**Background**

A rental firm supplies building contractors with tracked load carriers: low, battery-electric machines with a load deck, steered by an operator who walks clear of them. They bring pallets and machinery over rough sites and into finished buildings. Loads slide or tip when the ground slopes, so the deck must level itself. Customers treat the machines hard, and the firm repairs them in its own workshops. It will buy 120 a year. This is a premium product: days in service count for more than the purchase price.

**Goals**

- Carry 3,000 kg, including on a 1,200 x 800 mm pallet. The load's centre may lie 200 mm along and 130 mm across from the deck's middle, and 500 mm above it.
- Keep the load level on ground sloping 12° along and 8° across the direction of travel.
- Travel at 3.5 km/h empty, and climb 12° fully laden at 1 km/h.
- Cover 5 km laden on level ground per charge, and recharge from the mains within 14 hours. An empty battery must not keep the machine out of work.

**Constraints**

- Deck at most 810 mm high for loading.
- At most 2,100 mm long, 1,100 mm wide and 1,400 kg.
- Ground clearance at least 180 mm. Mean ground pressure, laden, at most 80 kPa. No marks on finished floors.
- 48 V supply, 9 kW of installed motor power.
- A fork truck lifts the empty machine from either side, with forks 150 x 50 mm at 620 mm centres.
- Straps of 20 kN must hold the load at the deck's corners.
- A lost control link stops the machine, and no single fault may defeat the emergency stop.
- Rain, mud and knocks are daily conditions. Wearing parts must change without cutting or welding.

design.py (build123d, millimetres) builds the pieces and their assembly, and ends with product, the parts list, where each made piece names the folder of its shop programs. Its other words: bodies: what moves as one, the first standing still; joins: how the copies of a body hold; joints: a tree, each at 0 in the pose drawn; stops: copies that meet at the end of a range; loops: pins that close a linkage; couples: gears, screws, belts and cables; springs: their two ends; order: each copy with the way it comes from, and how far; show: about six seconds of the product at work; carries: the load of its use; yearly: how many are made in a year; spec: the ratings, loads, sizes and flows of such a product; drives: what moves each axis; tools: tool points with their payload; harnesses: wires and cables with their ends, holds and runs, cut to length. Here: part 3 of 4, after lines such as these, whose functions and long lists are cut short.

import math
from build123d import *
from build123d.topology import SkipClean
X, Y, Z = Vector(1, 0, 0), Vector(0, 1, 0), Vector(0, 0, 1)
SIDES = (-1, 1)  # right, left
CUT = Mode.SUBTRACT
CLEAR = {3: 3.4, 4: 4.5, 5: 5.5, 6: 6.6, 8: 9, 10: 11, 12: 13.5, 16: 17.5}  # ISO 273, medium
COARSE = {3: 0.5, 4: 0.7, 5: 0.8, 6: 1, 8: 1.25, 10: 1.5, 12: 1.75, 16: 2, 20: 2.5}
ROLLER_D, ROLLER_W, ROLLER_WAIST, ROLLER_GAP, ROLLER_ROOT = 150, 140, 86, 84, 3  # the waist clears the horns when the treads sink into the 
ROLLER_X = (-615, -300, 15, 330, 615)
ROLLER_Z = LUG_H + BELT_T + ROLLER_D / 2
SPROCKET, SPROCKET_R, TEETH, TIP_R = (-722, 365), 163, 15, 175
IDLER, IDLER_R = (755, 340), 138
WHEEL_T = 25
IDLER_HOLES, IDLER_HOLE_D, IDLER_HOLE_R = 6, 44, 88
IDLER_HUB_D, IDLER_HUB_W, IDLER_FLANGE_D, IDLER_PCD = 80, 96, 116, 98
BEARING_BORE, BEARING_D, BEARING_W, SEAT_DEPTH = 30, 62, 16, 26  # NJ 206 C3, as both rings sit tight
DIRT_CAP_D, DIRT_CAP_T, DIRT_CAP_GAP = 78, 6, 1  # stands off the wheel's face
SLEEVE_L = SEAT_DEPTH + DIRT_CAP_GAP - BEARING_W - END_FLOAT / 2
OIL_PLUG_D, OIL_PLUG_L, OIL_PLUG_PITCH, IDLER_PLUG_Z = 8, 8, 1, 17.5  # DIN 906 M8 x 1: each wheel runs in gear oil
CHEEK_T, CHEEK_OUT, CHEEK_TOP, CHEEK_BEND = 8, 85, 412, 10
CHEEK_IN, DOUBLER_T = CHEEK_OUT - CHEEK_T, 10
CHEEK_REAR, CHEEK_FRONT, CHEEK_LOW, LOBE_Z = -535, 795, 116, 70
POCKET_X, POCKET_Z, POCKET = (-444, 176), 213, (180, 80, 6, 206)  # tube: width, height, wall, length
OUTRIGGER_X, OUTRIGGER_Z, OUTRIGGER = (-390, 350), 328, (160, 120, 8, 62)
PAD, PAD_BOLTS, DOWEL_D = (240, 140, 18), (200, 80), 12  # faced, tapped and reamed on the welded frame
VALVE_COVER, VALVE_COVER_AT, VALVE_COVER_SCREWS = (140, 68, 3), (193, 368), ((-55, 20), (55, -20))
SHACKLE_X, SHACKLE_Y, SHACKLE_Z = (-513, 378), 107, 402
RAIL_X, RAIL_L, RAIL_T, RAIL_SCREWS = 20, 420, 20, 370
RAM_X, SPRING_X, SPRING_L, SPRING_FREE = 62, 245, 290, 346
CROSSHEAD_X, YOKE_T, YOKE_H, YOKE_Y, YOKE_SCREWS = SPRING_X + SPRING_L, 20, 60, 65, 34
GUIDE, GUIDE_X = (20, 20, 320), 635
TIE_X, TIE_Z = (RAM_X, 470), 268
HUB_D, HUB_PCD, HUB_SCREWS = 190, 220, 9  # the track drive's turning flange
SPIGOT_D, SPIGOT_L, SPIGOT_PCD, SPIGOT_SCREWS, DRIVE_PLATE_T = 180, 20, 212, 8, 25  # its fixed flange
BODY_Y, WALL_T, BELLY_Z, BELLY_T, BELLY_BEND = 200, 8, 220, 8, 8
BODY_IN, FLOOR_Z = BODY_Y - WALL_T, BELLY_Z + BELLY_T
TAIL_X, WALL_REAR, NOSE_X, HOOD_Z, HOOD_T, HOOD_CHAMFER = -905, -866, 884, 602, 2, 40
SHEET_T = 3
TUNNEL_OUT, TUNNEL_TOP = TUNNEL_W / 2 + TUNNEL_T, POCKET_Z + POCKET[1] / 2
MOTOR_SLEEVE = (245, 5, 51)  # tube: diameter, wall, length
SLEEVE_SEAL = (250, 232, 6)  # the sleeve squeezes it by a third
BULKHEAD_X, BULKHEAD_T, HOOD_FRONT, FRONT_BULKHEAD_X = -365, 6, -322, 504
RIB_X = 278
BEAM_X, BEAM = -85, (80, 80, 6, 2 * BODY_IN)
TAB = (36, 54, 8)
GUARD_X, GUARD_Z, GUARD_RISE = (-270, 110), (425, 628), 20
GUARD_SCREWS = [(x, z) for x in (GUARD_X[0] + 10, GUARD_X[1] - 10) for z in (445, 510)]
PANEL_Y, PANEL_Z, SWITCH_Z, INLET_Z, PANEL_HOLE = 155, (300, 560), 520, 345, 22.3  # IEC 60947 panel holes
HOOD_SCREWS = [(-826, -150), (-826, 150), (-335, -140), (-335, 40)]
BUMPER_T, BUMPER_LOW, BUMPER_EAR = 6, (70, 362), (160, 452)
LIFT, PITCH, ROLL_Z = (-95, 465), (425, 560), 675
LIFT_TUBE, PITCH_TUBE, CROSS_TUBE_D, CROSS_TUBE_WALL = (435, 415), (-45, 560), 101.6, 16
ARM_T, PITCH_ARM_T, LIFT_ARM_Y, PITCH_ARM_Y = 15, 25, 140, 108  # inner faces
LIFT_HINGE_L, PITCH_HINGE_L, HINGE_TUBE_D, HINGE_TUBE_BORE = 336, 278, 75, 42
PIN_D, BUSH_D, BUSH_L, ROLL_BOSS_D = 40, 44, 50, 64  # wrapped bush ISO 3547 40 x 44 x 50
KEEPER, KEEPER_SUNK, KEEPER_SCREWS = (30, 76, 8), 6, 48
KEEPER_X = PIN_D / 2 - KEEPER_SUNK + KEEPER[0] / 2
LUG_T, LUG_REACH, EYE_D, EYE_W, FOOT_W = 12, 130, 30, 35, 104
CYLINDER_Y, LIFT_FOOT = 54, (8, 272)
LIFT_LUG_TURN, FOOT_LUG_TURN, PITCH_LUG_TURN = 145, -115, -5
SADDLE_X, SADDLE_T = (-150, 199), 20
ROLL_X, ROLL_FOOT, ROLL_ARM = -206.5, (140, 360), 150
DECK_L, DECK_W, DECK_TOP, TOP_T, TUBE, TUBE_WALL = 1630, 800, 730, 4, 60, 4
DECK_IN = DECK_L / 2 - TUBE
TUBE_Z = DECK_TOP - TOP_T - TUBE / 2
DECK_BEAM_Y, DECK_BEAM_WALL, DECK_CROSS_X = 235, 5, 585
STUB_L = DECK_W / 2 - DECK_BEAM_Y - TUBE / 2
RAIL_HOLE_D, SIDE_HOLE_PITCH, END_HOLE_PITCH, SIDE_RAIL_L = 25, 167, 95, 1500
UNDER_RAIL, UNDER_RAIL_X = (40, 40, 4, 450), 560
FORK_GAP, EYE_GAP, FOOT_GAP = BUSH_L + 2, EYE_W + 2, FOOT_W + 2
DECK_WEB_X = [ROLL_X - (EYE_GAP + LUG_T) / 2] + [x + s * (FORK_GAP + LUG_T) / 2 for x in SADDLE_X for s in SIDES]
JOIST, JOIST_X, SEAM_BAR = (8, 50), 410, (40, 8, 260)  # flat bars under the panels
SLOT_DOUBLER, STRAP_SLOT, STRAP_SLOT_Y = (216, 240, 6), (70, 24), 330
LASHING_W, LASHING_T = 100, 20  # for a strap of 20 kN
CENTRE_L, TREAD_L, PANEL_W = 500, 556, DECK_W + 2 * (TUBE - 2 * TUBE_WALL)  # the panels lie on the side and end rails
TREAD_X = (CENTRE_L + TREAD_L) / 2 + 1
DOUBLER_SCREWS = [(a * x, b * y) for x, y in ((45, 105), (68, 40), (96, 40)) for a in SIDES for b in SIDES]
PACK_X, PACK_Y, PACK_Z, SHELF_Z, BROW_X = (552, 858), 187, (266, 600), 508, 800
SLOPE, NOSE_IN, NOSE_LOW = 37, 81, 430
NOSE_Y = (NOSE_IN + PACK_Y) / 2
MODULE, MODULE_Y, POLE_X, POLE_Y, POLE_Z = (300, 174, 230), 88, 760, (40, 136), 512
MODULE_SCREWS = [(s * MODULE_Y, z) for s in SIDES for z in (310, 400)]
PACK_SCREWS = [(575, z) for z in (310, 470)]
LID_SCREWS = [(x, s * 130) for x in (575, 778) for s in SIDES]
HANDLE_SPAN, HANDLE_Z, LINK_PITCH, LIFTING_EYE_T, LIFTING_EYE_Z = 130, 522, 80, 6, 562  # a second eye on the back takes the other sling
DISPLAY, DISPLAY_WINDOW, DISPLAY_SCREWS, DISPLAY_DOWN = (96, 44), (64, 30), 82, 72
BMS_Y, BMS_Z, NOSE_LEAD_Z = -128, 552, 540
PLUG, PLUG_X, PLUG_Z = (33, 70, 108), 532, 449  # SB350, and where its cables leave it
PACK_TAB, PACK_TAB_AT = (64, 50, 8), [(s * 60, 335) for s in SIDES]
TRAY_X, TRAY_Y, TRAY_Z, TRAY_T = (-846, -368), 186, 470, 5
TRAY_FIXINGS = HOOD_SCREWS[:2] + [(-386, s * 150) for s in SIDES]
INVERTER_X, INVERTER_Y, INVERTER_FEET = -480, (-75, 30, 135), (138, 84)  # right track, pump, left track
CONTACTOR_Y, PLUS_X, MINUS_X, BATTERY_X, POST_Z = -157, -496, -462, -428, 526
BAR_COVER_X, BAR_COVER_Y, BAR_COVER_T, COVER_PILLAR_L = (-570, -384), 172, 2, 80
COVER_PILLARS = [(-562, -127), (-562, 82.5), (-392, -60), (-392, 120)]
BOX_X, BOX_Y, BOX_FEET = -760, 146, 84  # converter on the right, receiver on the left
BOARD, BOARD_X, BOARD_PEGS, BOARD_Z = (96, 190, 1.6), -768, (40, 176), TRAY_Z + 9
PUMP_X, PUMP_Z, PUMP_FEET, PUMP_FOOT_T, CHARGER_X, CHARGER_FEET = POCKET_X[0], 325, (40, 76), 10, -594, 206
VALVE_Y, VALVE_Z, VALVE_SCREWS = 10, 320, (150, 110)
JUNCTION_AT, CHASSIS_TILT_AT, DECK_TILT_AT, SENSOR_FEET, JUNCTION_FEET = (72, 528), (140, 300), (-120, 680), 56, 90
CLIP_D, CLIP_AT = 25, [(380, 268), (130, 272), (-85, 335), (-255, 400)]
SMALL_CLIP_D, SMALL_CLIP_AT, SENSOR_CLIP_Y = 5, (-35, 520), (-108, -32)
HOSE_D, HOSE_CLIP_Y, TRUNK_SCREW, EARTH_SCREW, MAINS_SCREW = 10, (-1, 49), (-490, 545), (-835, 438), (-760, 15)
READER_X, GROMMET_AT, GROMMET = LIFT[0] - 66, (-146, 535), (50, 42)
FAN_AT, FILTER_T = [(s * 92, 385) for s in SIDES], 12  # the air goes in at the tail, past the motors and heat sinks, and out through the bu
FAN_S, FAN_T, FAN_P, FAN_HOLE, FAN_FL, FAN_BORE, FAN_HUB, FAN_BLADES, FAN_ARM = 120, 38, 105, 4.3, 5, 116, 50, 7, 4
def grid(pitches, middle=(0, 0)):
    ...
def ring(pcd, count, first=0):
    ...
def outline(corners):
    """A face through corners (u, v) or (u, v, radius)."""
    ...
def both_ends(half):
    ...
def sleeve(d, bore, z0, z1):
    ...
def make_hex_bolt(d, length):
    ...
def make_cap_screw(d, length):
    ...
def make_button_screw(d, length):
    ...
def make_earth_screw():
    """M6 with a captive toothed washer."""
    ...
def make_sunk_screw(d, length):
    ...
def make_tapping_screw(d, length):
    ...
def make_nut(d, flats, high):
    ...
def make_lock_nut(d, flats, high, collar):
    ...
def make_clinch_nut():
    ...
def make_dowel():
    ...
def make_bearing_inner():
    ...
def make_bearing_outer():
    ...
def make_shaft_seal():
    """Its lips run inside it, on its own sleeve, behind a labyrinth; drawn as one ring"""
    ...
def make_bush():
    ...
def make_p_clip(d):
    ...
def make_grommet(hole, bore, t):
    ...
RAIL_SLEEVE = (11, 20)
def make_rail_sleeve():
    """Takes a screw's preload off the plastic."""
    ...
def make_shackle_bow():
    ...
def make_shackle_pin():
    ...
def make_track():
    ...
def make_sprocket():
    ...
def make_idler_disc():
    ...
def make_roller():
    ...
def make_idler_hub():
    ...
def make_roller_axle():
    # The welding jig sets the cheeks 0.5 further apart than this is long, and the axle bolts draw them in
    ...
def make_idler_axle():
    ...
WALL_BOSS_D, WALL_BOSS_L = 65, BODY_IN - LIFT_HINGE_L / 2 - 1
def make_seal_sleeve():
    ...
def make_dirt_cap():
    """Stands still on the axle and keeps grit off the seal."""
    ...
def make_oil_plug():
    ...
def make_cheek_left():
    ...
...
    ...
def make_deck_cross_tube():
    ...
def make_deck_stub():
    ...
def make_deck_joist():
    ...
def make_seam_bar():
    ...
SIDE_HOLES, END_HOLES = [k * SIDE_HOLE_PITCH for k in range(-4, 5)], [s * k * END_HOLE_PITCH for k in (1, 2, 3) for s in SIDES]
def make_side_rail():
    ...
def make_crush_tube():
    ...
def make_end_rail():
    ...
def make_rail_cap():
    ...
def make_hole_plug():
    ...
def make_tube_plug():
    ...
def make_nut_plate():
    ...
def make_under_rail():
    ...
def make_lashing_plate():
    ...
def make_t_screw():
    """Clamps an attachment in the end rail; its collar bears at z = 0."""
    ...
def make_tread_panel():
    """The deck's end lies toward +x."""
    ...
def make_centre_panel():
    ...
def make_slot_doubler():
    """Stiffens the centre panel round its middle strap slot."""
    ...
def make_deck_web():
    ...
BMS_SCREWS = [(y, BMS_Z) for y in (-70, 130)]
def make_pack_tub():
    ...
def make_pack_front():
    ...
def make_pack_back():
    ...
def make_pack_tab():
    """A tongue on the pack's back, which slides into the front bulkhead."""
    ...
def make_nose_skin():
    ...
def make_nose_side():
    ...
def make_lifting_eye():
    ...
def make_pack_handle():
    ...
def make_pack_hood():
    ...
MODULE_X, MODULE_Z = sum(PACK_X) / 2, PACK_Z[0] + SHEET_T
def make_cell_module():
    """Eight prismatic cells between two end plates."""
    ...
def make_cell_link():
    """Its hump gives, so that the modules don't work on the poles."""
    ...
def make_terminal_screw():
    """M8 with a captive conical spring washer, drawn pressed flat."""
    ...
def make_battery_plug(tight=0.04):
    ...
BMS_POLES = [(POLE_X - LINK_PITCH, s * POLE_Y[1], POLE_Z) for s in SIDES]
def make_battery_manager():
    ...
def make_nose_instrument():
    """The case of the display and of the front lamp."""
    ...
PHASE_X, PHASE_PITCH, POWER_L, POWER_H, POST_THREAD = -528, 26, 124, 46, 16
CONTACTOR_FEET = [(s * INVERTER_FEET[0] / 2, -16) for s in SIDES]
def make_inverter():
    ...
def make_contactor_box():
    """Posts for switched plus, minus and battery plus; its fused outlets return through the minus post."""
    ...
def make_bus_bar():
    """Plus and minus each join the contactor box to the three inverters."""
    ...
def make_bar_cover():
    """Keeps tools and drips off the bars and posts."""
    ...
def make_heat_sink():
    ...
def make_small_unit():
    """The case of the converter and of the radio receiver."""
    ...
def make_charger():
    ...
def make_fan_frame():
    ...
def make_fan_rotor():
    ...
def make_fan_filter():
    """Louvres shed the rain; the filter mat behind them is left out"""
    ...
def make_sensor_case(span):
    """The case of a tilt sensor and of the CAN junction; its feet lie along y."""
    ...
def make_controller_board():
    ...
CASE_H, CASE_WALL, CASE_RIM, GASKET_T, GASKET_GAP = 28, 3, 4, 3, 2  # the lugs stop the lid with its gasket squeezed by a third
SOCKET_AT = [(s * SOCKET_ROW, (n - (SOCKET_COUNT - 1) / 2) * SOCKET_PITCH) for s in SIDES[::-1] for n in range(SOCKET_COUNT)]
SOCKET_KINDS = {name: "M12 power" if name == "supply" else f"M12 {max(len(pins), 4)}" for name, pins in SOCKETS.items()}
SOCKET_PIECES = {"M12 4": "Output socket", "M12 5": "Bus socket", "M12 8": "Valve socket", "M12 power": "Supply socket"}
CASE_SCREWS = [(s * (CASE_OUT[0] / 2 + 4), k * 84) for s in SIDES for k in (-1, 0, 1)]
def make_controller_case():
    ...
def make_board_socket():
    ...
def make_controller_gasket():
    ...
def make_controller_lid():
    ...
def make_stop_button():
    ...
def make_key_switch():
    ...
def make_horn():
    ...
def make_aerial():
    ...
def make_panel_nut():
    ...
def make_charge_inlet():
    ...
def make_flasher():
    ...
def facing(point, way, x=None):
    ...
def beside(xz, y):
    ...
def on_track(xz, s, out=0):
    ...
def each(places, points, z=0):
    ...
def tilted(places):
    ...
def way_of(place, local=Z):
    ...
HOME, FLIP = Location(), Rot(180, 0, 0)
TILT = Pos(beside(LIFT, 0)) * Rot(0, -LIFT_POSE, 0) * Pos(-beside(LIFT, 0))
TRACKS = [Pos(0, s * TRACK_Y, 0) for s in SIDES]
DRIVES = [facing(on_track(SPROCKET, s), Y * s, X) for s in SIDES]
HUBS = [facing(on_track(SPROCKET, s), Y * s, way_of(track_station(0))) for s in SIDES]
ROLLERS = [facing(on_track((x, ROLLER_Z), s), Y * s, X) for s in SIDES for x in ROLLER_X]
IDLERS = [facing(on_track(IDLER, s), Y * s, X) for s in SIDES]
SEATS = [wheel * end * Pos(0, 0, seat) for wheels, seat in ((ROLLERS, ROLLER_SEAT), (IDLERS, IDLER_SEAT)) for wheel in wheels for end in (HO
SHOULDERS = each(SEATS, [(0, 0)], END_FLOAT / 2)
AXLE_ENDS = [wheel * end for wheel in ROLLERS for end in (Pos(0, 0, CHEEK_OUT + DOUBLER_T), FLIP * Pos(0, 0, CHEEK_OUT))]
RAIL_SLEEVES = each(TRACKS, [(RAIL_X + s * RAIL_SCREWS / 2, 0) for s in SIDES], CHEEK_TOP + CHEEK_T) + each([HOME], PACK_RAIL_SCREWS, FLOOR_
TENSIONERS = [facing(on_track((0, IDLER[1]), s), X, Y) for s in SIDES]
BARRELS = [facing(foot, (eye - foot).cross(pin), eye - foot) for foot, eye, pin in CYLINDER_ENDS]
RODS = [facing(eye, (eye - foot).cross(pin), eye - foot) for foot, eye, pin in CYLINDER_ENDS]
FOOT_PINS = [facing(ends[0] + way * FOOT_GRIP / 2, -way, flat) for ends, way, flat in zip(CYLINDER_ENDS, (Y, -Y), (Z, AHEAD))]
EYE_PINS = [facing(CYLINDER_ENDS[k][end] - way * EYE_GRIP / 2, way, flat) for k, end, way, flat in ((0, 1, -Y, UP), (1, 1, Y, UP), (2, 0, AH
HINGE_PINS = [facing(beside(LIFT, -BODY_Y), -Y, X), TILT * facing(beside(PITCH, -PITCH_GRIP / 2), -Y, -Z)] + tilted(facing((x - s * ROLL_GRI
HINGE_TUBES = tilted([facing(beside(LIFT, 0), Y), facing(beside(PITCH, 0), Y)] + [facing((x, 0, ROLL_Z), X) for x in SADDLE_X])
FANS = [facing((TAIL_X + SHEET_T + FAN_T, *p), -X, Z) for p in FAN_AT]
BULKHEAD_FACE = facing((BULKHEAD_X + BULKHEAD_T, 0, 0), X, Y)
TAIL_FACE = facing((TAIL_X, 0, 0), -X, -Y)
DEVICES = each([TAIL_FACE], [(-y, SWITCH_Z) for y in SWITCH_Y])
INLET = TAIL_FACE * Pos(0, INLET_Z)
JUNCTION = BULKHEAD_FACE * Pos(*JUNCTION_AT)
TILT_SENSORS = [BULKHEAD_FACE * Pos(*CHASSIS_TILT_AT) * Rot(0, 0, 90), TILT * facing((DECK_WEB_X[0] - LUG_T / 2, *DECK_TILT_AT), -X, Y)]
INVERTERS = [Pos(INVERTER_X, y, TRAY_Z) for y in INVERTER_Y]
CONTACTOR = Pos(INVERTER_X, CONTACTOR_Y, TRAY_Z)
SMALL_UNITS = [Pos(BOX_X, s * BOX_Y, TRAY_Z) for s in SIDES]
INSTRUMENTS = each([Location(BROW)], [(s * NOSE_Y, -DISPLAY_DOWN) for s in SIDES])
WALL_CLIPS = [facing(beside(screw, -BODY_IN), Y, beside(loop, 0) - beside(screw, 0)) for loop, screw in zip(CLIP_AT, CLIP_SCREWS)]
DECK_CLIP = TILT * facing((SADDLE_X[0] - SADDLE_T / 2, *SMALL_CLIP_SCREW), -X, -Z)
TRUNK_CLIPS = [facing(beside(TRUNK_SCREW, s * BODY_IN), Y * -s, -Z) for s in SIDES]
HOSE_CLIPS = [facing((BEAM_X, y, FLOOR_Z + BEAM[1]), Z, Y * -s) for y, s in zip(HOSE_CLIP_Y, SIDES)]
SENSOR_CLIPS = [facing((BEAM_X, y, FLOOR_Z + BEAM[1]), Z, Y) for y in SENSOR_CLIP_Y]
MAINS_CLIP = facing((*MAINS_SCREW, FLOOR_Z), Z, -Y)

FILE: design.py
SHELF_AT = Vector(SADDLE_X[0] - SADDLE_T / 2, 180 - ROLL_SHELF[1], FOOT_Z)
STUB_X, RAIL_BOLT_X = (-DECK_CROSS_X, -CENTRE_L / 2, CENTRE_L / 2, DECK_CROSS_X), (-DECK_CROSS_X, DECK_CROSS_X)
SIDE_RAILS = tilted(facing((0, s * (DECK_W + TUBE) / 2, TUBE_Z), X * s, Y * s) for s in SIDES)
END_RAILS = tilted(facing((s * (DECK_IN + TUBE / 2), 0, TUBE_Z), Y * -s, X * s) for s in SIDES)
PLUGGED = [[z for z in SIDE_HOLES if z]] * 2 + [END_HOLES[2:], END_HOLES]  # the holes of each rail that take a plug

AT = {
    "Track": TRACKS, "Cheek left": TRACKS, "Cheek right": TRACKS,
    "Ridge": each(TRACKS, [(0, 0)], CHEEK_TOP + CHEEK_T / 2),
    "Frame web": each(TRACKS, [(CHEEK_REAR + 16, 0), (RAM_X - LUG_T / 2, 0)]),
    "Frame tie": each(TRACKS, [(0, 0)], TIE_Z),
    "Guide bar": [facing(on_track((GUIDE_X, IDLER[1] + v * (YOKE_H + GUIDE[1] + 1) / 2), s) + Y * c * (CHEEK_IN - GUIDE[0] / 2), X, Y) for s in SIDES for c in SIDES for v in SIDES],
    "Fork pocket": [facing(on_track((x, POCKET_Z), s), Y, X) for s in SIDES for x in POCKET_X],
    "Outrigger": [facing(on_track((x, OUTRIGGER_Z), s, -CHEEK_OUT - OUTRIGGER[3] / 2), Y, X) for s in SIDES for x in OUTRIGGER_X],
    "Outrigger pad": [Pos(x, s * (BODY_Y + PAD[2]), OUTRIGGER_Z) * Rot(0, 0, 90 - 90 * s) for s in SIDES for x in OUTRIGGER_X],
    "Drive plate": [Pos(on_track((0, 0), s, -CHEEK_OUT - DRIVE_PLATE_T / 2)) for s in SIDES],
    "Drive gusset": [facing(on_track((0, OUTRIGGER_Z + v * 35), s, -CHEEK_OUT - DRIVE_PLATE_T), Z * -s, X) for s in SIDES for v in SIDES],
    "Rear doubler": [Pos(on_track((0, 0), s, CHEEK_OUT + DOUBLER_T / 2)) for s in SIDES],
    "Front doubler": [Pos(on_track((0, 0), s, CHEEK_OUT + DOUBLER_T / 2)) for s in SIDES],
    "Axle ring": [Pos(on_track((x, ROLLER_Z), s, CHEEK_OUT + DOUBLER_T / 2)) for s in SIDES for x in ROLLER_X[1:-1]],
    "Shackle lug": [Pos(on_track((x, 0), s)) * Rot(0, 0, 90 - 90 * s) for s in SIDES for x in SHACKLE_X],
    "Shackle bow": [Pos(on_track((x, SHACKLE_Z - 0.45), s, SHACKLE_Y)) for s in SIDES for x in SHACKLE_X],
    "Shackle pin": [Pos(on_track((x, SHACKLE_Z - 0.45), s, SHACKLE_Y)) for s in SIDES for x in SHACKLE_X],
    "Valve cover": [Pos(on_track(VALVE_COVER_AT, s) + Y * c * (CHEEK_OUT + VALVE_COVER[2] / 2)) for s in SIDES for c in SIDES],
    "Cover bolt": [facing(on_track(VALVE_COVER_AT, s) + beside(p, c * (CHEEK_OUT + VALVE_COVER[2])), Y * c) for s in SIDES for c in SIDES for p in VALVE_COVER_SCREWS],
    "Slide rail": each(TRACKS, [(RAIL_X, 0)], CHEEK_TOP + CHEEK_T),
    "Rail sleeve": RAIL_SLEEVES, "Rail screw": each(RAIL_SLEEVES, [(0, 0)], RAIL_SLEEVE[1] + 2),
    "Roller": ROLLERS, "Roller axle": ROLLERS, "Axle washer": AXLE_ENDS, "Axle bolt": each(AXLE_ENDS, [(0, 0)], 3),
    "Bearing inner ring": SHOULDERS, "Bearing outer ring": SEATS,
    "Seal sleeve": each(SHOULDERS, [(0, 0)], BEARING_W + SLEEVE_L / 2), "Shaft seal": each(SEATS, [(0, 0)], BEARING_W), "Dirt cap": each(SHOULDERS, [(0, 0)], BEARING_W + SLEEVE_L + DIRT_CAP_T / 2),
    "Oil plug": [wheel * facing((0, d / 2 - 1, z), Y) for wheels, d, z in ((ROLLERS, ROLLER_WAIST, 0), (IDLERS, IDLER_HUB_D, IDLER_PLUG_Z)) for wheel in wheels],
    "Idler disc": IDLERS, "Idler hub": IDLERS, "Idler axle": IDLERS, "Idler screw": each(IDLERS, ring(IDLER_PCD, IDLER_HOLES), WHEEL_T / 2),
    "Yoke arm": [Pos(on_track(IDLER, s) + Y * c * YOKE_Y) for s in SIDES for c in SIDES],
    "Crosshead": [Pos(on_track((CROSSHEAD_X + YOKE_T / 2, IDLER[1]), s)) for s in SIDES],
    "Yoke screw": [place * FLIP for place in each(TENSIONERS, grid((2 * YOKE_Y, YOKE_SCREWS)), CROSSHEAD_X)],
    "Spring rod": each(TENSIONERS, [(0, 0)], SPRING_X), "Recoil spring": each(TENSIONERS, [(0, 0)], SPRING_X), "Rod nut": each(TENSIONERS, [(0, 0)], SPRING_X + ROD_NUT),
    "Grease barrel": each(TENSIONERS, [(0, 0)], RAM_X), "Grease ram": each(TENSIONERS, [(0, 0)], RAM_X),
    "Tensioner screw": [place * FLIP for place in each(TENSIONERS, [(s * 32, 0) for s in SIDES], RAM_X - LUG_T)],
    "Drive spindle": DRIVES, "Drive hub": HUBS, "Drive face seal": DRIVES, "Drive motor housing": DRIVES, "Drive stator": DRIVES, "Drive rotor": DRIVES, "Drive brake": DRIVES, "Drive encoder": DRIVES,
    "Drive bearing": [drive * Pos(0, 0, z) for drive in DRIVES for z in (-55.9, -21)],
    "Drive slow stage": each(DRIVES, [(0, 0)], 20), "Drive fast stage": each(DRIVES, [(0, 0)], 59),
    "Drive screw": [place * FLIP for place in each(DRIVES, ring(SPIGOT_PCD, SPIGOT_SCREWS), -CHEEK_OUT - DRIVE_PLATE_T)],
    "Sprocket": HUBS, "Sprocket screw": each(HUBS, ring(HUB_PCD, HUB_SCREWS), WHEEL_T / 2),
    "Frame dowel": [facing((x, s * (BODY_Y + 17), OUTRIGGER_Z), Y * -s) for s in SIDES for x in OUTRIGGER_X],
    "Frame bolt": [facing(beside(p, s * BODY_IN), Y * -s) for s in SIDES for p in WALL_BOLTS],

    "Belly": [HOME], "Rear belly": [HOME], "Front belly": [HOME], "Fork tunnel": [Pos(x, 0, 0) for x in POCKET_X], "Rear bulkhead": [HOME], "Rear panel": [HOME], "Rear hood": [HOME],
    "Nose plate": [HOME], "Nose bolt": [facing(p, NOSE_WAY) for p in NOSE_BOLTS],
    "Wall": [Pos(0, s * (BODY_Y - WALL_T / 2), 0) for s in SIDES],
    "Motor sleeve": [facing(beside(SPROCKET, s * (BODY_Y + MOTOR_SLEEVE[2] / 2)), Y * s) for s in SIDES],
    "Sleeve seal": each(DRIVES, [(0, 0)], -CHEEK_OUT - DRIVE_PLATE_T - SLEEVE_SEAL[2] / 2),
    "Floor beam": [facing((BEAM_X, 0, FLOOR_Z + BEAM[1] / 2), Y, X)],
    "Floor lug": [Pos(0, s * (FOOT_GAP + LUG_T) / 2 - CYLINDER_Y, 0) for s in SIDES],
    "Wall boss": [facing(beside(LIFT, s * (BODY_IN - WALL_BOSS_L / 2)), Y * -s) for s in SIDES],
    "Wall tab": [Pos(x, y, TRAY_Z - TRAY_T - TAB[2] / 2) * Rot(0, 0, 180 * (y < 0)) for x, y in TRAY_FIXINGS],
    "Front bulkhead": [Pos(FRONT_BULKHEAD_X, 0, 0)], "Bay rib": [Pos(RIB_X, 0, 0)], "Rear floor": [Pos(0, 0, PANEL_Z[0] - SHEET_T / 2)],
    "Hood pillar": each([HOME], TRAY_FIXINGS[:2], TRAY_Z), "Hood screw": each([HOME], HOOD_SCREWS + LID_SCREWS, HOOD_Z),
    "Hinge guard": [Pos(sum(GUARD_X) / 2, s * BODY_Y, 0) * Rot(0, 0, 90 - 90 * s) for s in SIDES],
    "Guard screw": [facing(beside(p, s * (BODY_Y + SHEET_T)), Y * s) for s in SIDES for p in GUARD_SCREWS],
    "Bumper": [Pos(NOSE_X + BUMPER_T / 2, 0, 0)],
    "Bumper bolt": [facing((NOSE_X + BUMPER_T, s * y, z), X) for y, z in (BUMPER_LOW, BUMPER_EAR) for s in SIDES],
    "Pack rail": [Pos((PACK_RAIL_SCREWS[0][0] + PACK_RAIL_SCREWS[2][0]) / 2, y, FLOOR_Z + PACK_RAIL[2] / 2) for _, y in PACK_RAIL_SCREWS[:2]],

    "Lift arm": tilted(Pos(0, s * (LIFT_ARM_Y + ARM_T / 2), 0) for s in SIDES),
    "Pitch arm": tilted(Pos(0, s * (PITCH_ARM_Y + PITCH_ARM_T / 2), 0) for s in SIDES),
    "Lift hinge tube": HINGE_TUBES[:1], "Pitch hinge tube": HINGE_TUBES[1:2], "Roll boss": HINGE_TUBES[2:],
    "Lift cross tube": tilted([facing(beside(LIFT_TUBE, 0), Y)]), "Pitch cross tube": tilted([facing(beside(PITCH_TUBE, 0), Y)]),
    "Cylinder lug": tilted(Pos(beside(tube, y + s * (gap + LUG_T) / 2)) * Rot(0, -turn, 0) for tube, y, gap, turn in (
        (LIFT_TUBE, -CYLINDER_Y, EYE_GAP, LIFT_LUG_TURN), (LIFT_TUBE, CYLINDER_Y, FOOT_GAP, FOOT_LUG_TURN), (PITCH_TUBE, CYLINDER_Y, EYE_GAP, PITCH_LUG_TURN)) for s in SIDES),
    "Rear saddle": tilted([Pos(SADDLE_X[0], 0, 0)]), "Saddle rib": tilted([Pos(SADDLE_X[0] - SADDLE_T, 0, 0)]), "Front saddle": tilted([Pos(SADDLE_X[1], 0, 0)]),
    "Roll shelf": tilted([Pos(SHELF_AT + (-ROLL_SHELF[0] / 2, ROLL_SHELF[1] / 2, -SADDLE_T / 2))]), "Roll gusset": tilted([Pos(SHELF_AT + (-SADDLE_T, 18, 0))]),
    "Roll lug": tilted(Pos(ROLL_X + s * (EYE_GAP + LUG_T) / 2, *ROLL_FOOT) for s in SIDES),
    "Bush": [tube * end * Pos(0, 0, length / 2 - BUSH_L) for tube, length in zip(HINGE_TUBES, (LIFT_HINGE_L, PITCH_HINGE_L)) for end in (HOME, FLIP)] + each(HINGE_TUBES[2:], [(0, 0)], -BUSH_L / 2),
    "Lift pin": HINGE_PINS[:1], "Pitch pin": HINGE_PINS[1:2], "Roll pin": HINGE_PINS[2:],
    "Keeper": each(HINGE_PINS, [(KEEPER_X, 0)], KEEPER[2] / 2), "Keeper screw": each(HINGE_PINS, keeper_holes((0, 0), 0), KEEPER[2]),
    "Foot pin": FOOT_PINS, "Eye pin": EYE_PINS, "Pin stop": each(FOOT_PINS + EYE_PINS, [(PIN_STOP_X, 0)]),
    "Pin screw": [place * facing((PIN_STOP_X + PIN_STOP[2] / 2, 0, -PIN_SCREW_Z), X) for place in FOOT_PINS + EYE_PINS],
    "Levelling barrel": BARRELS[:2], "Levelling rod": RODS[:2], "Roll barrel": BARRELS[2:], "Roll rod": RODS[2:],
    "Power pack": [Pos(PUMP_X, 0, TUNNEL_TOP)], "Power pack screw": each([HOME], grid(PUMP_FEET, (PUMP_X, 0)), TUNNEL_TOP + PUMP_FOOT_T),
    "Valve block": [HOME], "Valve block screw": each([BULKHEAD_FACE], grid(VALVE_SCREWS, (VALVE_Y, VALVE_Z)), 8),
    "Encoder ring": tilted([facing(beside(LIFT, -LIFT_HINGE_L / 2), -Y)]), "Encoder reader": [facing((READER_X, -BODY_IN, LIFT[1]), Y, X)],

    "Deck beam": tilted(facing((0, s * DECK_BEAM_Y, TUBE_Z), X * s, Y * s) for s in SIDES),
    "Deck cross tube": tilted(facing((s * DECK_CROSS_X, 0, TUBE_Z), Y, X) for s in SIDES),
    "Deck stub": tilted(facing((x, s * (DECK_W - STUB_L) / 2, TUBE_Z), Y * s, X) for s in SIDES for x in STUB_X),
    "Deck web": tilted(Pos(x, 0, 0) for x in DECK_WEB_X),
    "Deck joist": tilted(facing((s * JOIST_X, 0, DECK_TOP - TOP_T - JOIST[1] / 2), Y, X) for s in SIDES),
    "Seam bar": tilted(facing((s * (DECK_WEB_X[-1] + (LUG_T + SEAM_BAR[0]) / 2), 0, DECK_TOP - TOP_T - SEAM_BAR[1] / 2), Y, X) for s in SIDES),
    "Side rail": SIDE_RAILS, "End rail": END_RAILS,
    "Hole plug": [rail * facing((TUBE / 2, 0, z), X) for rail, holes in zip(SIDE_RAILS + END_RAILS, PLUGGED) for z in holes],
    "Tube plug": [rail * end * Pos(0, 0, SIDE_RAIL_L / 2) for rail in SIDE_RAILS for end in (HOME, FLIP)],
    "Crush tube": tilted(facing((x, s * (DECK_W + TUBE) / 2, TUBE_Z), Y * s) for s in SIDES for x in RAIL_BOLT_X),
    "Side rail bolt": tilted(facing((x, s * (DECK_W / 2 + TUBE), TUBE_Z), Y * s) for s in SIDES for x in RAIL_BOLT_X),
    "Rail cap": tilted(facing((s * (DECK_IN + TUBE / 2), c * (DECK_W - SHEET_T) / 2, TUBE_Z), Y * c, X) for s in SIDES for c in SIDES),
    "Nut plate": tilted([facing((x, s * (DECK_W - LUG_T) / 2, TUBE_Z), Y * s, X) for s in SIDES for x in RAIL_BOLT_X] + [facing((LUG_T / 2 - DECK_IN, s * END_HOLE_PITCH, TUBE_Z), X, Y) for s in SIDES]),
    "Under rail": tilted(facing((c * UNDER_RAIL_X, s * DECK_BEAM_Y, TUBE_Z - (TUBE + UNDER_RAIL[1]) / 2), X, Y) for s in SIDES for c in SIDES),

    "Lashing plate": tilted(facing((s * DECK_L / 2, c * (DECK_W - LASHING_W) / 2, TUBE_Z - TUBE / 2), Z, X * s) for s in SIDES for c in SIDES),
    "T screw": tilted(facing((-DECK_L / 2, s * END_HOLE_PITCH, TUBE_Z), -X, bar) for s, bar in zip(SIDES, (Z, Y))),
    "Tread panel": tilted(Pos(s * TREAD_X, 0, DECK_TOP - TOP_T) * Rot(0, 0, 90 - 90 * s) for s in SIDES), "Centre panel": tilted([Pos(0, 0, DECK_TOP - TOP_T)]),
    "Slot doubler": tilted([Pos(0, 0, DECK_TOP - TOP_T - SLOT_DOUBLER[2] / 2)]), "Panel screw": each([TILT], PANEL_SCREW_AT + DOUBLER_SCREWS, DECK_TOP - 0.05),

    "Pack tub": [HOME], "Pack front": [HOME], "Pack back": [HOME], "Pack hood": [HOME], "Battery manager": [HOME],
    "Nose skin": [Pos(0, s * NOSE_Y, 0) for s in SIDES],
    "Nose side": [Pos(0, s * y, 0) for s in SIDES for y in (NOSE_IN + SHEET_T / 2, PACK_Y - SHEET_T / 2)],
    "Weld nut": [facing((NOSE_X - t, s * y, z), -X) for (y, z), t in ((BUMPER_EAR, SHEET_T), (BUMPER_LOW, BELLY_T)) for s in SIDES],
    "Pack tab": [Pos(PACK_X[0], *p) for p in PACK_TAB_AT], "Battery plug": [Pos(PLUG_X, BMS_Y, PLUG_Z)],
    "Clinch nut": [facing(beside(p, s * (PACK_Y - 2 * SHEET_T)), Y * -s) for s in SIDES for p in PACK_SCREWS] + [facing((*p, PACK_Z[1] - SHEET_T), -Z) for p in LID_SCREWS],
    "Lifting eye": [Pos(BROW_X, 0, LIFTING_EYE_Z), Pos(PACK_X[0], 0, LIFTING_EYE_Z) * Rot(0, 0, 180)], "Pack handle": [Pos(BROW_X, 0, HANDLE_Z + 6)],
    "Handle screw": [facing((BROW_X - SHEET_T, s * HANDLE_SPAN / 2, HANDLE_Z + 6), -X) for s in SIDES],
    "Pack screw": [facing(beside(p, s * PACK_Y), Y * s) for s in SIDES for p in PACK_SCREWS],
    "Cell module": [Pos(MODULE_X, s * MODULE_Y, MODULE_Z) for s in SIDES],
    "Module screw": [facing((x, *p), X * s) for x, s in zip(PACK_X, SIDES) for p in MODULE_SCREWS] + [facing((PACK_X[0], *p), -X) for p in BMS_SCREWS],
    "Cell link": [Pos(POLE_X, 0, POLE_Z) * Rot(0, 0, 90)] + [Pos(x + LINK_PITCH / 2, y, z) for x, y, z in BMS_POLES],
    "Pole screw": each([HOME], [(POLE_X, s * y) for s in SIDES for y in POLE_Y] + BMS_POLES, POLE_Z + SHEET_T),
    "Front lamp": INSTRUMENTS[:1], "Display": INSTRUMENTS[1:],
    "Instrument screw": each(INSTRUMENTS, [(s * DISPLAY_SCREWS / 2, 0) for s in SIDES], 3),

    "Tray": [Pos(0, 0, TRAY_Z - TRAY_T / 2)], "Tray screw": each([HOME], TRAY_FIXINGS[2:], TRAY_Z),
    "Inverter": INVERTERS, "Contactor box": [CONTACTOR], "Converter": SMALL_UNITS[:1], "Radio receiver": SMALL_UNITS[1:],
    "Unit screw": each([CONTACTOR], CONTACTOR_FEET, 5) + each(SMALL_UNITS, [(s * BOX_FEET / 2, 0) for s in SIDES], 5),
    "Heat sink": each(INVERTERS, [(0, 0)], -TRAY_T), "Inverter screw": each(INVERTERS, grid(INVERTER_FEET), 5),
    "Cover pillar": each([HOME], COVER_PILLARS, TRAY_Z), "Bar cover": [Pos(0, 0, TRAY_Z + COVER_PILLAR_L + BAR_COVER_T / 2)], "Bar cover screw": each([HOME], COVER_PILLARS, TRAY_Z + COVER_PILLAR_L + BAR_COVER_T),
    "Plus bar": [Pos(PLUS_X, 0, POST_Z + SHEET_T / 2)], "Minus bar": [Pos(MINUS_X, 0, POST_Z + SHEET_T / 2)],
    "Bar screw": each([HOME], [(x, y) for x in (PLUS_X, MINUS_X) for y in (CONTACTOR_Y, *INVERTER_Y)], POST_Z + SHEET_T),
    "Terminal screw": each([HOME], [(BATTERY_X, CONTACTOR_Y)] + [(PHASE_X, y + k * PHASE_PITCH) for y in INVERTER_Y for k in (-1, 0, 1)], POST_Z),
    "Controller case": [Pos(BOARD_X, 0, TRAY_Z)], "Controller board": [Pos(BOARD_X, 0, BOARD_Z)], "Controller lid": [Pos(BOARD_X, 0, TRAY_Z + CASE_H)],
    **{piece: [Pos(BOARD_X + x, y, BOARD_Z + BOARD[2]) for (x, y), own in zip(SOCKET_AT, SOCKET_KINDS.values()) if own == kind] for kind, piece in SOCKET_PIECES.items()},
    "Controller gasket": [Pos(BOARD_X, 0, TRAY_Z + CASE_H - GASKET_GAP + GASKET_T / 2)], "Controller screw": each([Pos(BOARD_X, 0, 0)], CASE_SCREWS, TRAY_Z + CASE_H + CASE_WALL),
    "Charger": [Pos(CHARGER_X, 0, FLOOR_Z)], "Charger screw": each([HOME], [(CHARGER_X, s * CHARGER_FEET / 2) for s in SIDES], FLOOR_Z + 5),
    "Fan frame": FANS, "Fan rotor": FANS, "Fan filter": each([TAIL_FACE], FAN_AT[::-1]), "Fan screw": each(FANS, grid((FAN_P, FAN_P)), FAN_T + SHEET_T + FILTER_T),
    "Tilt sensor": TILT_SENSORS, "CAN junction": [JUNCTION],
    "Sensor screw": each(TILT_SENSORS, sensor_feet((0, 0), True), 5) + each([JUNCTION], sensor_feet((0, 0), True, JUNCTION_FEET), 5) + [facing(beside(p, 5 - BODY_IN), Y) for p in READER_SCREWS],
    "Stop button": DEVICES[:1], "Key switch": DEVICES[1:2], "Horn": DEVICES[2:3], "Aerial": DEVICES[3:], "Panel nut": [place * FLIP * Pos(0, 0, SHEET_T) for place in DEVICES],
    "Charge inlet": [INLET], "Flasher": [Location(plane) for plane in FLASHER_AT],
    "Tail screw": each([INLET], INLET_SCREWS, 3) + each([Location(plane) for plane in FLASHER_AT], FLASHER_SCREWS, 3),
    "Large clip": WALL_CLIPS, "Medium clip": HOSE_CLIPS + TRUNK_CLIPS[:1] + [MAINS_CLIP], "Small clip": TRUNK_CLIPS[1:] + [DECK_CLIP] + SENSOR_CLIPS,
    "Clip screw": each(WALL_CLIPS + HOSE_CLIPS + TRUNK_CLIPS + [MAINS_CLIP, *SENSOR_CLIPS, DECK_CLIP], [(0, 0)], 2), "Earth screw": [facing(beside(EARTH_SCREW, -BODY_IN), Y)],
    "Grommet": [facing((BULKHEAD_X, *GROMMET_AT), X)], "Nose grommet": [facing((BROW_X, s * NOSE_Y, NOSE_LEAD_Z), -X) for s in SIDES],
}


def make_tray():
    """The inverters are screwed through it into their heat sinks, with heat paste; the motor leads pass through its window."""
    with BuildPart() as tray:
        with BuildSketch():
            add(outline(both_ends([(TRAY_X[0], TRAY_Y, 8), (TRAY_X[1], TRAY_Y, 8)])))
            add(outline(both_ends([(-700, 150, 20), (-570, 150, 20)])), mode=CUT)
            with Locations(*TRAY_FIXINGS):
                Circle(CLEAR[8] / 2, mode=CUT)
            for d, name in ((CLEAR[5], "Inverter screw"), (5, "Unit screw"), (5, "Cover pillar"), (4, "Controller screw")):
                with Locations(*[(p.position.X, p.position.Y) for p in AT[name]]):
                    Circle(d / 2, mode=CUT)
        extrude(amount=TRAY_T / 2, both=True)
    return tray.part


def copies(name, piece):
    return [place * piece for place in AT[name]]


if __name__ == "__main__":
    assembly = Compound(children=[
        *copies("Track", make_track()),  # Track
        *copies("Cheek left", make_cheek_left()),  # Cheek left
        *copies("Cheek right", make_cheek_right()),  # Cheek right
        *copies("Ridge", make_ridge()),  # Ridge
        *copies("Frame web", make_frame_web()),  # Frame web
        *copies("Frame tie", make_frame_tie()),  # Frame tie
        *copies("Guide bar", make_guide_bar()),  # Guide bar
        *copies("Fork pocket", make_fork_pocket()),  # Fork pocket
        *copies("Outrigger", make_outrigger()),  # Outrigger
        *copies("Outrigger pad", make_outrigger_pad()),  # Outrigger pad
        *copies("Drive plate", make_drive_plate()),  # Drive plate
        *copies("Drive gusset", make_drive_gusset()),  # Drive gusset
        *copies("Rear doubler", make_rear_doubler()),  # Rear doubler
        *copies("Front doubler", make_front_doubler()),  # Front doubler
        *copies("Axle ring", make_axle_ring()),  # Axle ring
        *copies("Shackle lug", make_shackle_lug()),  # Shackle lug
        *copies("Shackle bow", make_shackle_bow()),  # Shackle bow
        *copies("Shackle pin", make_shackle_pin()),  # Shackle pin
        *copies("Valve cover", make_valve_cover()),  # Valve cover
        *copies("Cover bolt", make_hex_bolt(8, 12)),  # Cover bolt
        *copies("Slide rail", make_slide_rail()),  # Slide rail
        *copies("Rail sleeve", make_rail_sleeve()),  # Rail sleeve
        *copies("Rail screw", make_cap_screw(8, 30)),  # Rail screw
        *copies("Roller", make_roller()),  # Roller
        *copies("Roller axle", make_roller_axle()),  # Roller axle
        *copies("Axle washer", sleeve(50, 17, 0, 3)),  # Axle washer
        *copies("Axle bolt", make_hex_bolt(16, 45)),  # Axle bolt
        *copies("Bearing inner ring", make_bearing_inner()),  # Bearing inner ring
        *copies("Bearing outer ring", make_bearing_outer()),  # Bearing outer ring
        *copies("Seal sleeve", make_seal_sleeve()),  # Seal sleeve
        *copies("Shaft seal", make_shaft_seal()),  # Shaft seal
        *copies("Dirt cap", make_dirt_cap()),  # Dirt cap
        *copies("Oil plug", make_oil_plug()),  # Oil plug
        *copies("Idler disc", make_idler_disc()),  # Idler disc
        *copies("Idler hub", make_idler_hub()),  # Idler hub
        *copies("Idler axle", make_idler_axle()),  # Idler axle
        *copies("Idler screw", make_cap_screw(8, 35)),  # Idler screw
        *copies("Yoke arm", make_yoke_arm()),  # Yoke arm
        *copies("Crosshead", make_crosshead()),  # Crosshead
        *copies("Yoke screw", make_cap_screw(10, 40)),  # Yoke screw
        *copies("Spring rod", make_spring_rod()),  # Spring rod
        *copies("Recoil spring", make_recoil_spring()),  # Recoil spring
        *copies("Rod nut", make_lock_nut(20, 30, 18, 6)),  # Rod nut
        *copies("Grease barrel", make_grease_barrel()),  # Grease barrel
        *copies("Grease ram", make_grease_ram()),  # Grease ram
        *copies("Tensioner screw", make_cap_screw(8, 25)),  # Tensioner screw
        *copies("Drive spindle", make_drive_spindle()),  # Drive spindle
        *copies("Drive hub", make_drive_hub()),  # Drive hub
        *copies("Drive face seal", make_drive_face_seal()),  # Drive face seal
        *copies("Drive motor housing", make_drive_motor_housing()),  # Drive motor housing
        *copies("Drive stator", make_drive_stator()),  # Drive stator
        *copies("Drive rotor", make_drive_rotor()),  # Drive rotor
        *copies("Drive brake", make_drive_brake()),  # Drive brake
        *copies("Drive encoder", make_drive_encoder()),  # Drive encoder
        *copies("Drive bearing", make_drive_bearing()),  # Drive bearing
        *copies("Drive slow stage", make_planet_stage(28)),  # Drive slow stage
        *copies("Drive fast stage", make_planet_stage(16)),  # Drive fast stage
        *copies("Drive screw", make_cap_screw(12, 45)),  # Drive screw
        *copies("Sprocket", make_sprocket()),  # Sprocket
        *copies("Sprocket screw", make_cap_screw(12, 45)),  # Sprocket screw
        *copies("Frame dowel", make_dowel()),  # Frame dowel
        *copies("Frame bolt", make_hex_bolt(16, 30)),  # Frame bolt
        *copies("Belly", make_belly()),  # Belly
        *copies("Rear belly", make_rear_belly()),  # Rear belly
        *copies("Front belly", make_front_belly()),  # Front belly
        *copies("Fork tunnel", make_fork_tunnel()),  # Fork tunnel
        *copies("Nose plate", make_nose_plate()),  # Nose plate
        *copies("Nose bolt", make_hex_bolt(8, 16)),  # Nose bolt
        *copies("Rear bulkhead", make_rear_bulkhead()),  # Rear bulkhead
        *copies("Rear panel", make_rear_panel()),  # Rear panel
        *copies("Rear hood", make_rear_hood()),  # Rear hood
        *copies("Wall", make_wall()),  # Wall
        *copies("Motor sleeve", make_motor_sleeve()),  # Motor sleeve
        *copies("Sleeve seal", make_sleeve_seal()),  # Sleeve seal
        *copies("Floor beam", make_floor_beam()),  # Floor beam
        *copies("Floor lug", make_floor_lug()),  # Floor lug
        *copies("Wall boss", make_wall_boss()),  # Wall boss
        *copies("Wall tab", make_wall_tab()),  # Wall tab
        *copies("Front bulkhead", make_front_bulkhead()),  # Front bulkhead
        *copies("Bay rib", make_bay_rib()),  # Bay rib
        *copies("Rear floor", make_rear_floor()),  # Rear floor
        *copies("Hood pillar", make_pillar(13, PILLAR_L, (8, 14), (6, 16))),  # Hood pillar
        *copies("Hood screw", make_button_screw(6, 10)),  # Hood screw
        *copies("Hinge guard", make_hinge_guard()),  # Hinge guard
        *copies("Guard screw", make_button_screw(6, 10)),  # Guard screw
        *copies("Bumper", make_bumper()),  # Bumper
        *copies("Bumper bolt", make_hex_bolt(10, 25)),  # Bumper bolt
        *copies("Pack rail", make_pack_rail()),  # Pack rail
        *copies("Lift arm", make_lift_arm()),  # Lift arm
        *copies("Pitch arm", make_pitch_arm()),  # Pitch arm
        *copies("Lift hinge tube", make_lift_hinge_tube()),  # Lift hinge tube
        *copies("Pitch hinge tube", make_pitch_hinge_tube()),  # Pitch hinge tube
        *copies("Roll boss", make_roll_boss()),  # Roll boss
        *copies("Lift cross tube", make_lift_cross_tube()),  # Lift cross tube
        *copies("Pitch cross tube", make_pitch_cross_tube()),  # Pitch cross tube
        *copies("Cylinder lug", make_cylinder_lug()),  # Cylinder lug
        *copies("Rear saddle", make_rear_saddle()),  # Rear saddle
        *copies("Saddle rib", make_saddle_rib()),  # Saddle rib
        *copies("Front saddle", make_front_saddle()),  # Front saddle
        *copies("Roll shelf", make_roll_shelf()),  # Roll shelf
        *copies("Roll gusset", make_roll_gusset()),  # Roll gusset
        *copies("Roll lug", make_roll_lug()),  # Roll lug
        *copies("Bush", make_bush()),  # Bush
        *copies("Lift pin", make_lift_pin()),  # Lift pin
        *copies("Pitch pin", make_pitch_pin()),  # Pitch pin
        *copies("Roll pin", make_roll_pin()),  # Roll pin
        *copies("Keeper", make_keeper()),  # Keeper
        *copies("Keeper screw", make_cap_screw(8, 16)),  # Keeper screw
        *copies("Foot pin", make_foot_pin()),  # Foot pin
        *copies("Eye pin", make_eye_pin()),  # Eye pin
        *copies("Pin stop", make_pin_stop()),  # Pin stop
        *copies("Pin screw", make_cap_screw(8, 20)),  # Pin screw
        *copies("Levelling barrel", make_levelling_barrel()),  # Levelling barrel
        *copies("Levelling rod", make_levelling_rod()),  # Levelling rod
        *copies("Roll barrel", make_roll_barrel()),  # Roll barrel
        *copies("Roll rod", make_roll_rod()),  # Roll rod
        *copies("Power pack", make_power_pack()),  # Power pack
        *copies("Power pack screw", make_cap_screw(8, 16)),  # Power pack screw
        *copies("Valve block", make_valve_block()),  # Valve block
        *copies("Valve block screw", make_cap_screw(6, 14)),  # Valve block screw
        *copies("Encoder ring", make_encoder_ring()),  # Encoder ring
        *copies("Encoder reader", make_encoder_reader()),  # Encoder reader
        *copies("Deck beam", make_deck_beam()),  # Deck beam
        *copies("Deck cross tube", make_deck_cross_tube()),  # Deck cross tube
        *copies("Deck stub", make_deck_stub()),  # Deck stub
        *copies("Deck web", make_deck_web()),  # Deck web
        *copies("Deck joist", make_deck_joist()),  # Deck joist
        *copies("Seam bar", make_seam_bar()),  # Seam bar
        *copies("Side rail", make_side_rail()),  # Side rail
        *copies("Crush tube", make_crush_tube()),  # Crush tube
        *copies("Side rail bolt", make_hex_bolt(12, 80)),  # Side rail bolt
        *copies("End rail", make_end_rail()),  # End rail
        *copies("Rail cap", make_rail_cap()),  # Rail cap
        *copies("Hole plug", make_hole_plug()),  # Hole plug
        *copies("Tube plug", make_tube_plug()),  # Tube plug
        *copies("Nut plate", make_nut_plate()),  # Nut plate
        *copies("Under rail", make_under_rail()),  # Under rail
        *copies("Lashing plate", make_lashing_plate()),  # Lashing plate
        *copies("T screw", make_t_screw()),  # T screw
        *copies("Tread panel", make_tread_panel()),  # Tread panel
        *copies("Centre panel", make_centre_panel()),  # Centre panel
        *copies("Slot doubler", make_slot_doubler()),  # Slot doubler
        *copies("Panel screw", make_sunk_screw(5, 10)),  # Panel screw
        *copies("Pack tub", make_pack_tub()),  # Pack tub
        *copies("Pack front", make_pack_front()),  # Pack front
        *copies("Pack back", make_pack_back()),  # Pack back
        *copies("Pack hood", make_pack_hood()),  # Pack hood
        *copies("Battery manager", make_battery_manager()),  # Battery manager
        *copies("Nose skin", make_nose_skin()),  # Nose skin
        *copies("Nose side", make_nose_side()),  # Nose side
        *copies("Weld nut", make_nut(10, 17, 8)),  # Weld nut
        *copies("Pack tab", make_pack_tab()),  # Pack tab
        *copies("Battery plug", make_battery_plug()),  # Battery plug
        *copies("Clinch nut", make_clinch_nut()),  # Clinch nut
        *copies("Lifting eye", make_lifting_eye()),  # Lifting eye
        *copies("Pack handle", make_pack_handle()),  # Pack handle
        *copies("Handle screw", make_button_screw(8, 12)),  # Handle screw
        *copies("Pack screw", make_button_screw(6, 10)),  # Pack screw
        *copies("Cell module", make_cell_module()),  # Cell module
        *copies("Module screw", make_button_screw(8, 12)),  # Module screw
        *copies("Cell link", make_cell_link()),  # Cell link
        *copies("Pole screw", make_terminal_screw()),  # Pole screw
        *copies("Front lamp", make_nose_instrument()),  # Front lamp
        *copies("Display", make_nose_instrument()),  # Display
        *copies("Instrument screw", make_button_screw(3, 6)),  # Instrument screw
        *copies("Tray", make_tray()),  # Tray
        *copies("Tray screw", make_cap_screw(8, 16)),  # Tray screw
        *copies("Inverter", make_inverter()),  # Inverter
        *copies("Contactor box", make_contactor_box()),  # Contactor box
        *copies("Converter", make_small_unit()),  # Converter
        *copies("Radio receiver", make_small_unit()),  # Radio receiver
        *copies("Unit screw", make_cap_screw(5, 10)),  # Unit screw
        *copies("Heat sink", make_heat_sink()),  # Heat sink
        *copies("Inverter screw", make_cap_screw(5, 20)),  # Inverter screw
        *copies("Cover pillar", make_pillar(8, COVER_PILLAR_L, (5, 8), (5, 12))),  # Cover pillar
        *copies("Bar cover", make_bar_cover()),  # Bar cover
        *copies("Bar cover screw", make_cap_screw(5, 10)),  # Bar cover screw
        *copies("Plus bar", make_bus_bar()),  # Plus bar
        *copies("Minus bar", make_bus_bar()),  # Minus bar
        *copies("Bar screw", make_terminal_screw()),  # Bar screw
        *copies("Terminal screw", make_terminal_screw()),  # Terminal screw
        *copies("Controller case", make_controller_case()),  # Controller case
        *copies("Controller board", make_controller_board()),  # Controller board
        *copies("Controller gasket", make_controller_gasket()),  # Controller gasket
        *copies("Controller lid", make_controller_lid()),  # Controller lid
        *copies("Output socket", make_board_socket()),  # Output socket
        *copies("Bus socket", make_board_socket()),  # Bus socket
        *copies("Valve socket", make_board_socket()),  # Valve socket
        *copies("Supply socket", make_board_socket()),  # Supply socket
        *copies("Controller screw", make_cap_screw(4, 35)),  # Controller screw
        *copies("Charger", make_charger()),  # Charger
        *copies("Charger screw", make_cap_screw(5, 10)),  # Charger screw
        *copies("Fan frame", make_fan_frame()),  # Fan frame
        *copies("Fan rotor", make_fan_rotor()),  # Fan rotor
        *copies("Fan filter", make_fan_filter()),  # Fan filter
        *copies("Fan screw", make_tapping_screw(5.5, 25)),  # Fan screw
        *copies("Tilt sensor", make_sensor_case(SENSOR_FEET)),  # Tilt sensor
        *copies("CAN junction", make_sensor_case(JUNCTION_FEET)),  # CAN junction
        *copies("Sensor screw", make_cap_screw(5, 10)),  # Sensor screw
        *copies("Stop button", make_stop_button()),  # Stop button
        *copies("Key switch", make_key_switch()),  # Key switch
        *copies("Horn", make_horn()),  # Horn
        *copies("Aerial", make_aerial()),  # Aerial
        *copies("Panel nut", make_panel_nut()),  # Panel nut
        *copies("Charge inlet", make_charge_inlet()),  # Charge inlet
        *copies("Flasher", make_flasher()),  # Flasher
        *copies("Tail screw", make_button_screw(3, 6)),  # Tail screw
        *copies("Large clip", make_p_clip(CLIP_D)),  # Large clip
        *copies("Medium clip", make_p_clip(HOSE_D)),  # Medium clip
        *copies("Small clip", make_p_clip(SMALL_CLIP_D)),  # Small clip
        *copies("Clip screw", make_button_screw(6, 8)),  # Clip screw
        *copies("Earth screw", make_earth_screw()),  # Earth screw
        *copies("Grommet", make_grommet(*GROMMET, BULKHEAD_T)),  # Grommet
        *copies("Nose grommet", make_grommet(16, 12, SHEET_T)),  # Nose grommet
    ])


# The product

def of(name, *numbers):
    """The copies of a piece: those numbered, or all."""
    return [f"{name}-{n}" for n in numbers or range(1, len(AT[name]) + 1)]


def side(k, *names):
    """The right (0) or left (1) track's copies of these pieces."""
    return [copy for name in names for copy in of(name)[k * len(AT[name]) // 2:(k + 1) * len(AT[name]) // 2]]


def all_of(*names):
    return [copy for name in names for copy in of(name)]


def place_of(copy):
    name, _, number = copy.rpartition("-")
    return AT[name][int(number) - 1]


def xyz(vector):
    return [round(v, 5) + 0.0 for v in Vector(vector)]


def put(names, way, travel=100):
    """One step for each copy or group."""
    return [{"put": [name], "from": xyz(way), "travel": travel} for name in names]


def fit(names, travel=50):
    """Copies that go in along their own axes; those that share a direction share a step."""
    ways = {}
    for name in names:
        ways.setdefault(tuple(xyz(way_of(place_of(name)))), []).append(name)
    return [{"put": some, "from": list(way), "travel": travel} for way, some in ways.items()]


def led(names, *moves):
    """Copies that go in together; the moves lead from their place outward."""
    return [{"put": names, "path": [xyz(move) for move in moves]}]


def group(name, first, *steps):
    return [{"group": name, "steps": [{"put": first}] + [step for some in steps for step in some]}]


def joined(kind, ones, others):
    return [[a, b, kind] for a in ones for b in others]


def paired(kind, ones, others):
    """Each of the ones with its equal share of the others."""
    return [[ones[k * len(ones) // len(others)], b, kind] for k, b in enumerate(others)]


def joint(name, kind, on, moves, at, axis, **more):
    return {"name": name, "type": kind, "on": on, "moves": moves, "at": xyz(at), "axis": xyz(Vector(axis).normalized()), **more}


def tapped(d, depth, way, points, male=False, pitch=None):
    return [{"male": male, "d": d, "pitch": pitch or COARSE[d], "from": xyz(p), "to": xyz(Vector(p) + way * depth)} for p in points]


def bought(name, material, finish, grams, threads=None, **more):
    return {"bought": name, "material": material, "finish": finish, "grams": grams, **({"threads": threads} if threads else {}), **more}


BLACK, RED, ZINC = "#1d1e20 paint", "#c4161c paint", "zinc steel"
S355, S235, DC01, CRMO = "structural steel S355", "mild steel S235", "steel DC01", "alloy steel 42CrMo4"  # 42CrMo4 as bought: quenched and tempered
MADE = [
    (S235, BLACK, ["Cheek left", "Cheek right", "Belly", "Rear belly", "Front belly", "Fork tunnel", "Nose plate", "Rear bulkhead", "Valve cover", "Rear panel", "Rear floor", "Hinge guard", "Rail cap",
                   "Pack tub", "Pack front", "Pack back", "Nose skin", "Nose side"]),
    (S355, BLACK, ["Ridge", "Frame web", "Frame tie", "Guide bar", "Fork pocket", "Outrigger", "Outrigger pad", "Drive plate", "Drive gusset", "Rear doubler", "Front doubler", "Axle ring", "Shackle lug", "Yoke arm", "Crosshead",
                   "Idler hub", "Wall", "Motor sleeve", "Floor beam", "Floor lug", "Wall boss", "Wall tab", "Front bulkhead", "Lift arm", "Pitch arm", "Lift hinge tube", "Pitch hinge tube", "Roll boss",
                   "Lift cross tube", "Pitch cross tube", "Cylinder lug", "Rear saddle", "Saddle rib", "Front saddle", "Roll shelf", "Roll gusset", "Roll lug", "Deck beam", "Deck cross tube", "Deck stub", "Deck web",
                   "Side rail", "Crush tube", "End rail", "Nut plate", "Under rail", "Lashing plate", "Lifting eye", "Bay rib", "Pack tab", "Pin stop", "Deck joist", "Seam bar", "Slot doubler"]),
    (S355, ZINC, ["Keeper", "Seal sleeve", "Dirt cap"]),
    (DC01, RED, ["Rear hood", "Pack hood"]),
    (S355, "#3a3c3f paint", ["Tread panel", "Centre panel"]),
    ("wear steel 450 HB", BLACK, ["Sprocket", "Idler disc"]),
    ("steel C45", BLACK, ["Roller"]),
    ("steel C45", "blackened steel", ["Roller axle", "Idler axle"]),
    ("foam", "black rubber", ["Sleeve seal", "Controller gasket"]),  # closed-cell EPDM, self-adhesive
    ("stainless steel 304", "stainless steel", ["Bumper"]),
    (CRMO, ZINC, ["Spring rod", "Eye pin", "Foot pin"]),
    (CRMO, "chrome", ["Lift pin", "Pitch pin", "Roll pin"]),
    ("spring steel", BLACK, ["Recoil spring"]),
    ("acetal (POM)", "black plastic", ["Slide rail", "Pack rail"]),
    ("aluminium 5052-H32", "aluminium", ["Tray"]),
    ("aluminium 6063-T6", "aluminium", ["Heat sink"]),
    ("PC V0", "clear", ["Bar cover"]),
    ("copper", "tin-plated copper", ["Cell link", "Plus bar", "Minus bar"]),
    ("PA12", "dark grey plastic", ["Controller case", "Controller lid"]),
    ("FR4", "green plastic", ["Controller board"]),
]
PIECES = {name: {"folder": name.lower().replace(" ", "_"), "material": material, "finish": finish} for material, finish, names in MADE for name in names}
PIECES["Spring rod"]["threads"] = tapped(20, ROD_THREAD, -Z, [(0, 0, 0)], True) + tapped(20, ROD_THREAD, Z, [(0, 0, ROD_NUT)], True)
PIECES["Minus bar"]["folder"] = PIECES["Plus bar"]["folder"]

TRACK_DRIVE = "electric track drive: planetary gearbox 55:1, 2500 N m, with interior PM motor 48 V 3 kW from 1100 to 3600 rpm, winding thermistor, spring brake 32 N m and encoder, IP67"
LEVELLING_CYLINDER = "hydraulic cylinder 90/45 x 135 with load-holding valve, CANopen stroke and pressure sensor, bushed eyes for 30 mm pins, 250 bar"
ROLLING_CYLINDER = "hydraulic cylinder 70/35 x 60 with load-holding valve, CANopen stroke and pressure sensor, bushed eyes for 30 mm pins, 250 bar"
GREASE_CYLINDER = "track tensioner grease cylinder 50/40 x 60 with filling and relief valves"
WHEEL_BEARING = "cylindrical roller bearing NJ 206 C3, 30 x 62 x 16"
COOLING_FAN = "axial fan 120 x 120 x 38, 12 V 8 W, 185 m3/h, IP68"
ANGLE_ENCODER = "magnetic encoder ring and reader 102, bore 74, absolute, CANopen"
PANEL_THREAD = tapped(22, 13, -Z, [(0, 0, 0)], True, 1.5)
TERMINAL_SCREW = bought("hexagon screw M8 x 16 with captive conical spring washer, DIN 6900-5", "steel", ZINC, 15, tapped(8, 14, -Z, [(0, 0, 0)], True))
PIECES |= {
    "Track": bought("rubber track belt 250 x 72 x 57, non-marking, steel cords and cores", "rubber", "#b4b2ac rubber", 62000),
    "Drive spindle": bought(TRACK_DRIVE, "steel", BLACK, 12000, tapped(12, 20, Z, [(*p, -CHEEK_OUT) for p in ring(SPIGOT_PCD, SPIGOT_SCREWS)])),
    "Drive hub": bought(TRACK_DRIVE, "steel", BLACK, 15000, tapped(12, 20, -Z, [(*p, -WHEEL_T / 2) for p in ring(HUB_PCD, HUB_SCREWS)])),
    "Drive bearing": bought(TRACK_DRIVE, "steel", "steel", 1900),
    "Drive face seal": bought(TRACK_DRIVE, "steel", "steel", 300),
    "Drive slow stage": bought(TRACK_DRIVE, "steel", "steel", 2700),
    "Drive fast stage": bought(TRACK_DRIVE, "steel", "steel", 1900),
    "Drive motor housing": bought(TRACK_DRIVE, "aluminium", "aluminium", 3000),
    "Drive stator": bought(TRACK_DRIVE, "steel", "copper", 8500),
    "Drive rotor": bought(TRACK_DRIVE, "steel", "steel", 6300),
    "Drive brake": bought(TRACK_DRIVE, "steel", ZINC, 5000),
    "Drive encoder": bought(TRACK_DRIVE, "aluminium", "black plastic", 150),
    "Grease barrel": bought(GREASE_CYLINDER, "steel", BLACK, 2600, tapped(8, 16, Z, [(s * 32, 0, 0) for s in SIDES])),
    "Grease ram": bought(GREASE_CYLINDER, "steel", "chrome", 2200, tapped(20, 34, -Z, [(0, 0, SPRING_X - RAM_X)])),
    "Bearing inner ring": bought(WHEEL_BEARING, "steel", "steel", 70),
    "Bearing outer ring": bought(WHEEL_BEARING, "steel", "steel", 135),
    "Shaft seal": bought("cassette shaft seal for mud, 40 x 62 x 10, nbr", "rubber", "black rubber", 55),
    "Oil plug": bought("taper screw plug DIN 906 M8 x 1", "steel", ZINC, 2, tapped(OIL_PLUG_D, OIL_PLUG_L, -Z, [(0, 0, 0)], True, OIL_PLUG_PITCH)),
    "Axle washer": bought("large or penny washer ISO7093 M16, 50 x 3, zinc steel", "steel", ZINC, 41),
    "Shackle bow": bought("bow shackle 10 mm with M12 screw pin, 1 t", "steel", ZINC, 130, tapped(12, 12, X, [(-22, 0, 0)])),
    "Shackle pin": bought("bow shackle 10 mm with M12 screw pin, 1 t", "steel", ZINC, 55, tapped(12, 12, X, [(-22, 0, 0)], True)),
    "Levelling barrel": bought(LEVELLING_CYLINDER, "steel", BLACK, 9500),
    "Levelling rod": bought(LEVELLING_CYLINDER, "steel, hard chromed", "chrome", 5900),
    "Roll barrel": bought(ROLLING_CYLINDER, "steel", BLACK, 5100),
    "Roll rod": bought(ROLLING_CYLINDER, "steel, hard chromed", "chrome", 3000),
    "Bush": bought("wrapped composite bush 40 x 44 x 50", "mild steel strip with sintered bronze and PTFE lining", "tin-plated steel", 99),
    "Power pack": bought("hydraulic power pack: PM motor 48 V 3 kW, gear pump 12 l/min to 125 bar and 7 l/min at the relief of 210 bar, filter, 3 l tank with breather", "aluminium", "grey paint", 16500),
    "Valve block": bought("proportional hydraulic valve block, three 4/3 sections, roll ports relieved at 190 bar, coils 12 V 10 W, ports G1/4", "aluminium", "aluminium", 6000),
    "Rail sleeve": bought("headed compression limiter 11 x 20 for M8", "steel", ZINC, 9),
    "Fan frame": bought(COOLING_FAN, "pbt, glass-filled", "black plastic", 170),
    "Fan rotor": bought(COOLING_FAN, "pbt, glass-filled, on a steel ring magnet", "dark grey plastic", 110),
    "Fan filter": bought("louvred fan filter 120 with washable mat, IP54", "ABS", "black plastic", 70),
    "Cover pillar": bought("hexagon standoff 8 x 80, M5 stud and hole", "PA6", "black plastic", 5, tapped(5, 8, -Z, [(0, 0, 0)], True) + tapped(5, 12, -Z, [(0, 0, COVER_PILLAR_L)])),
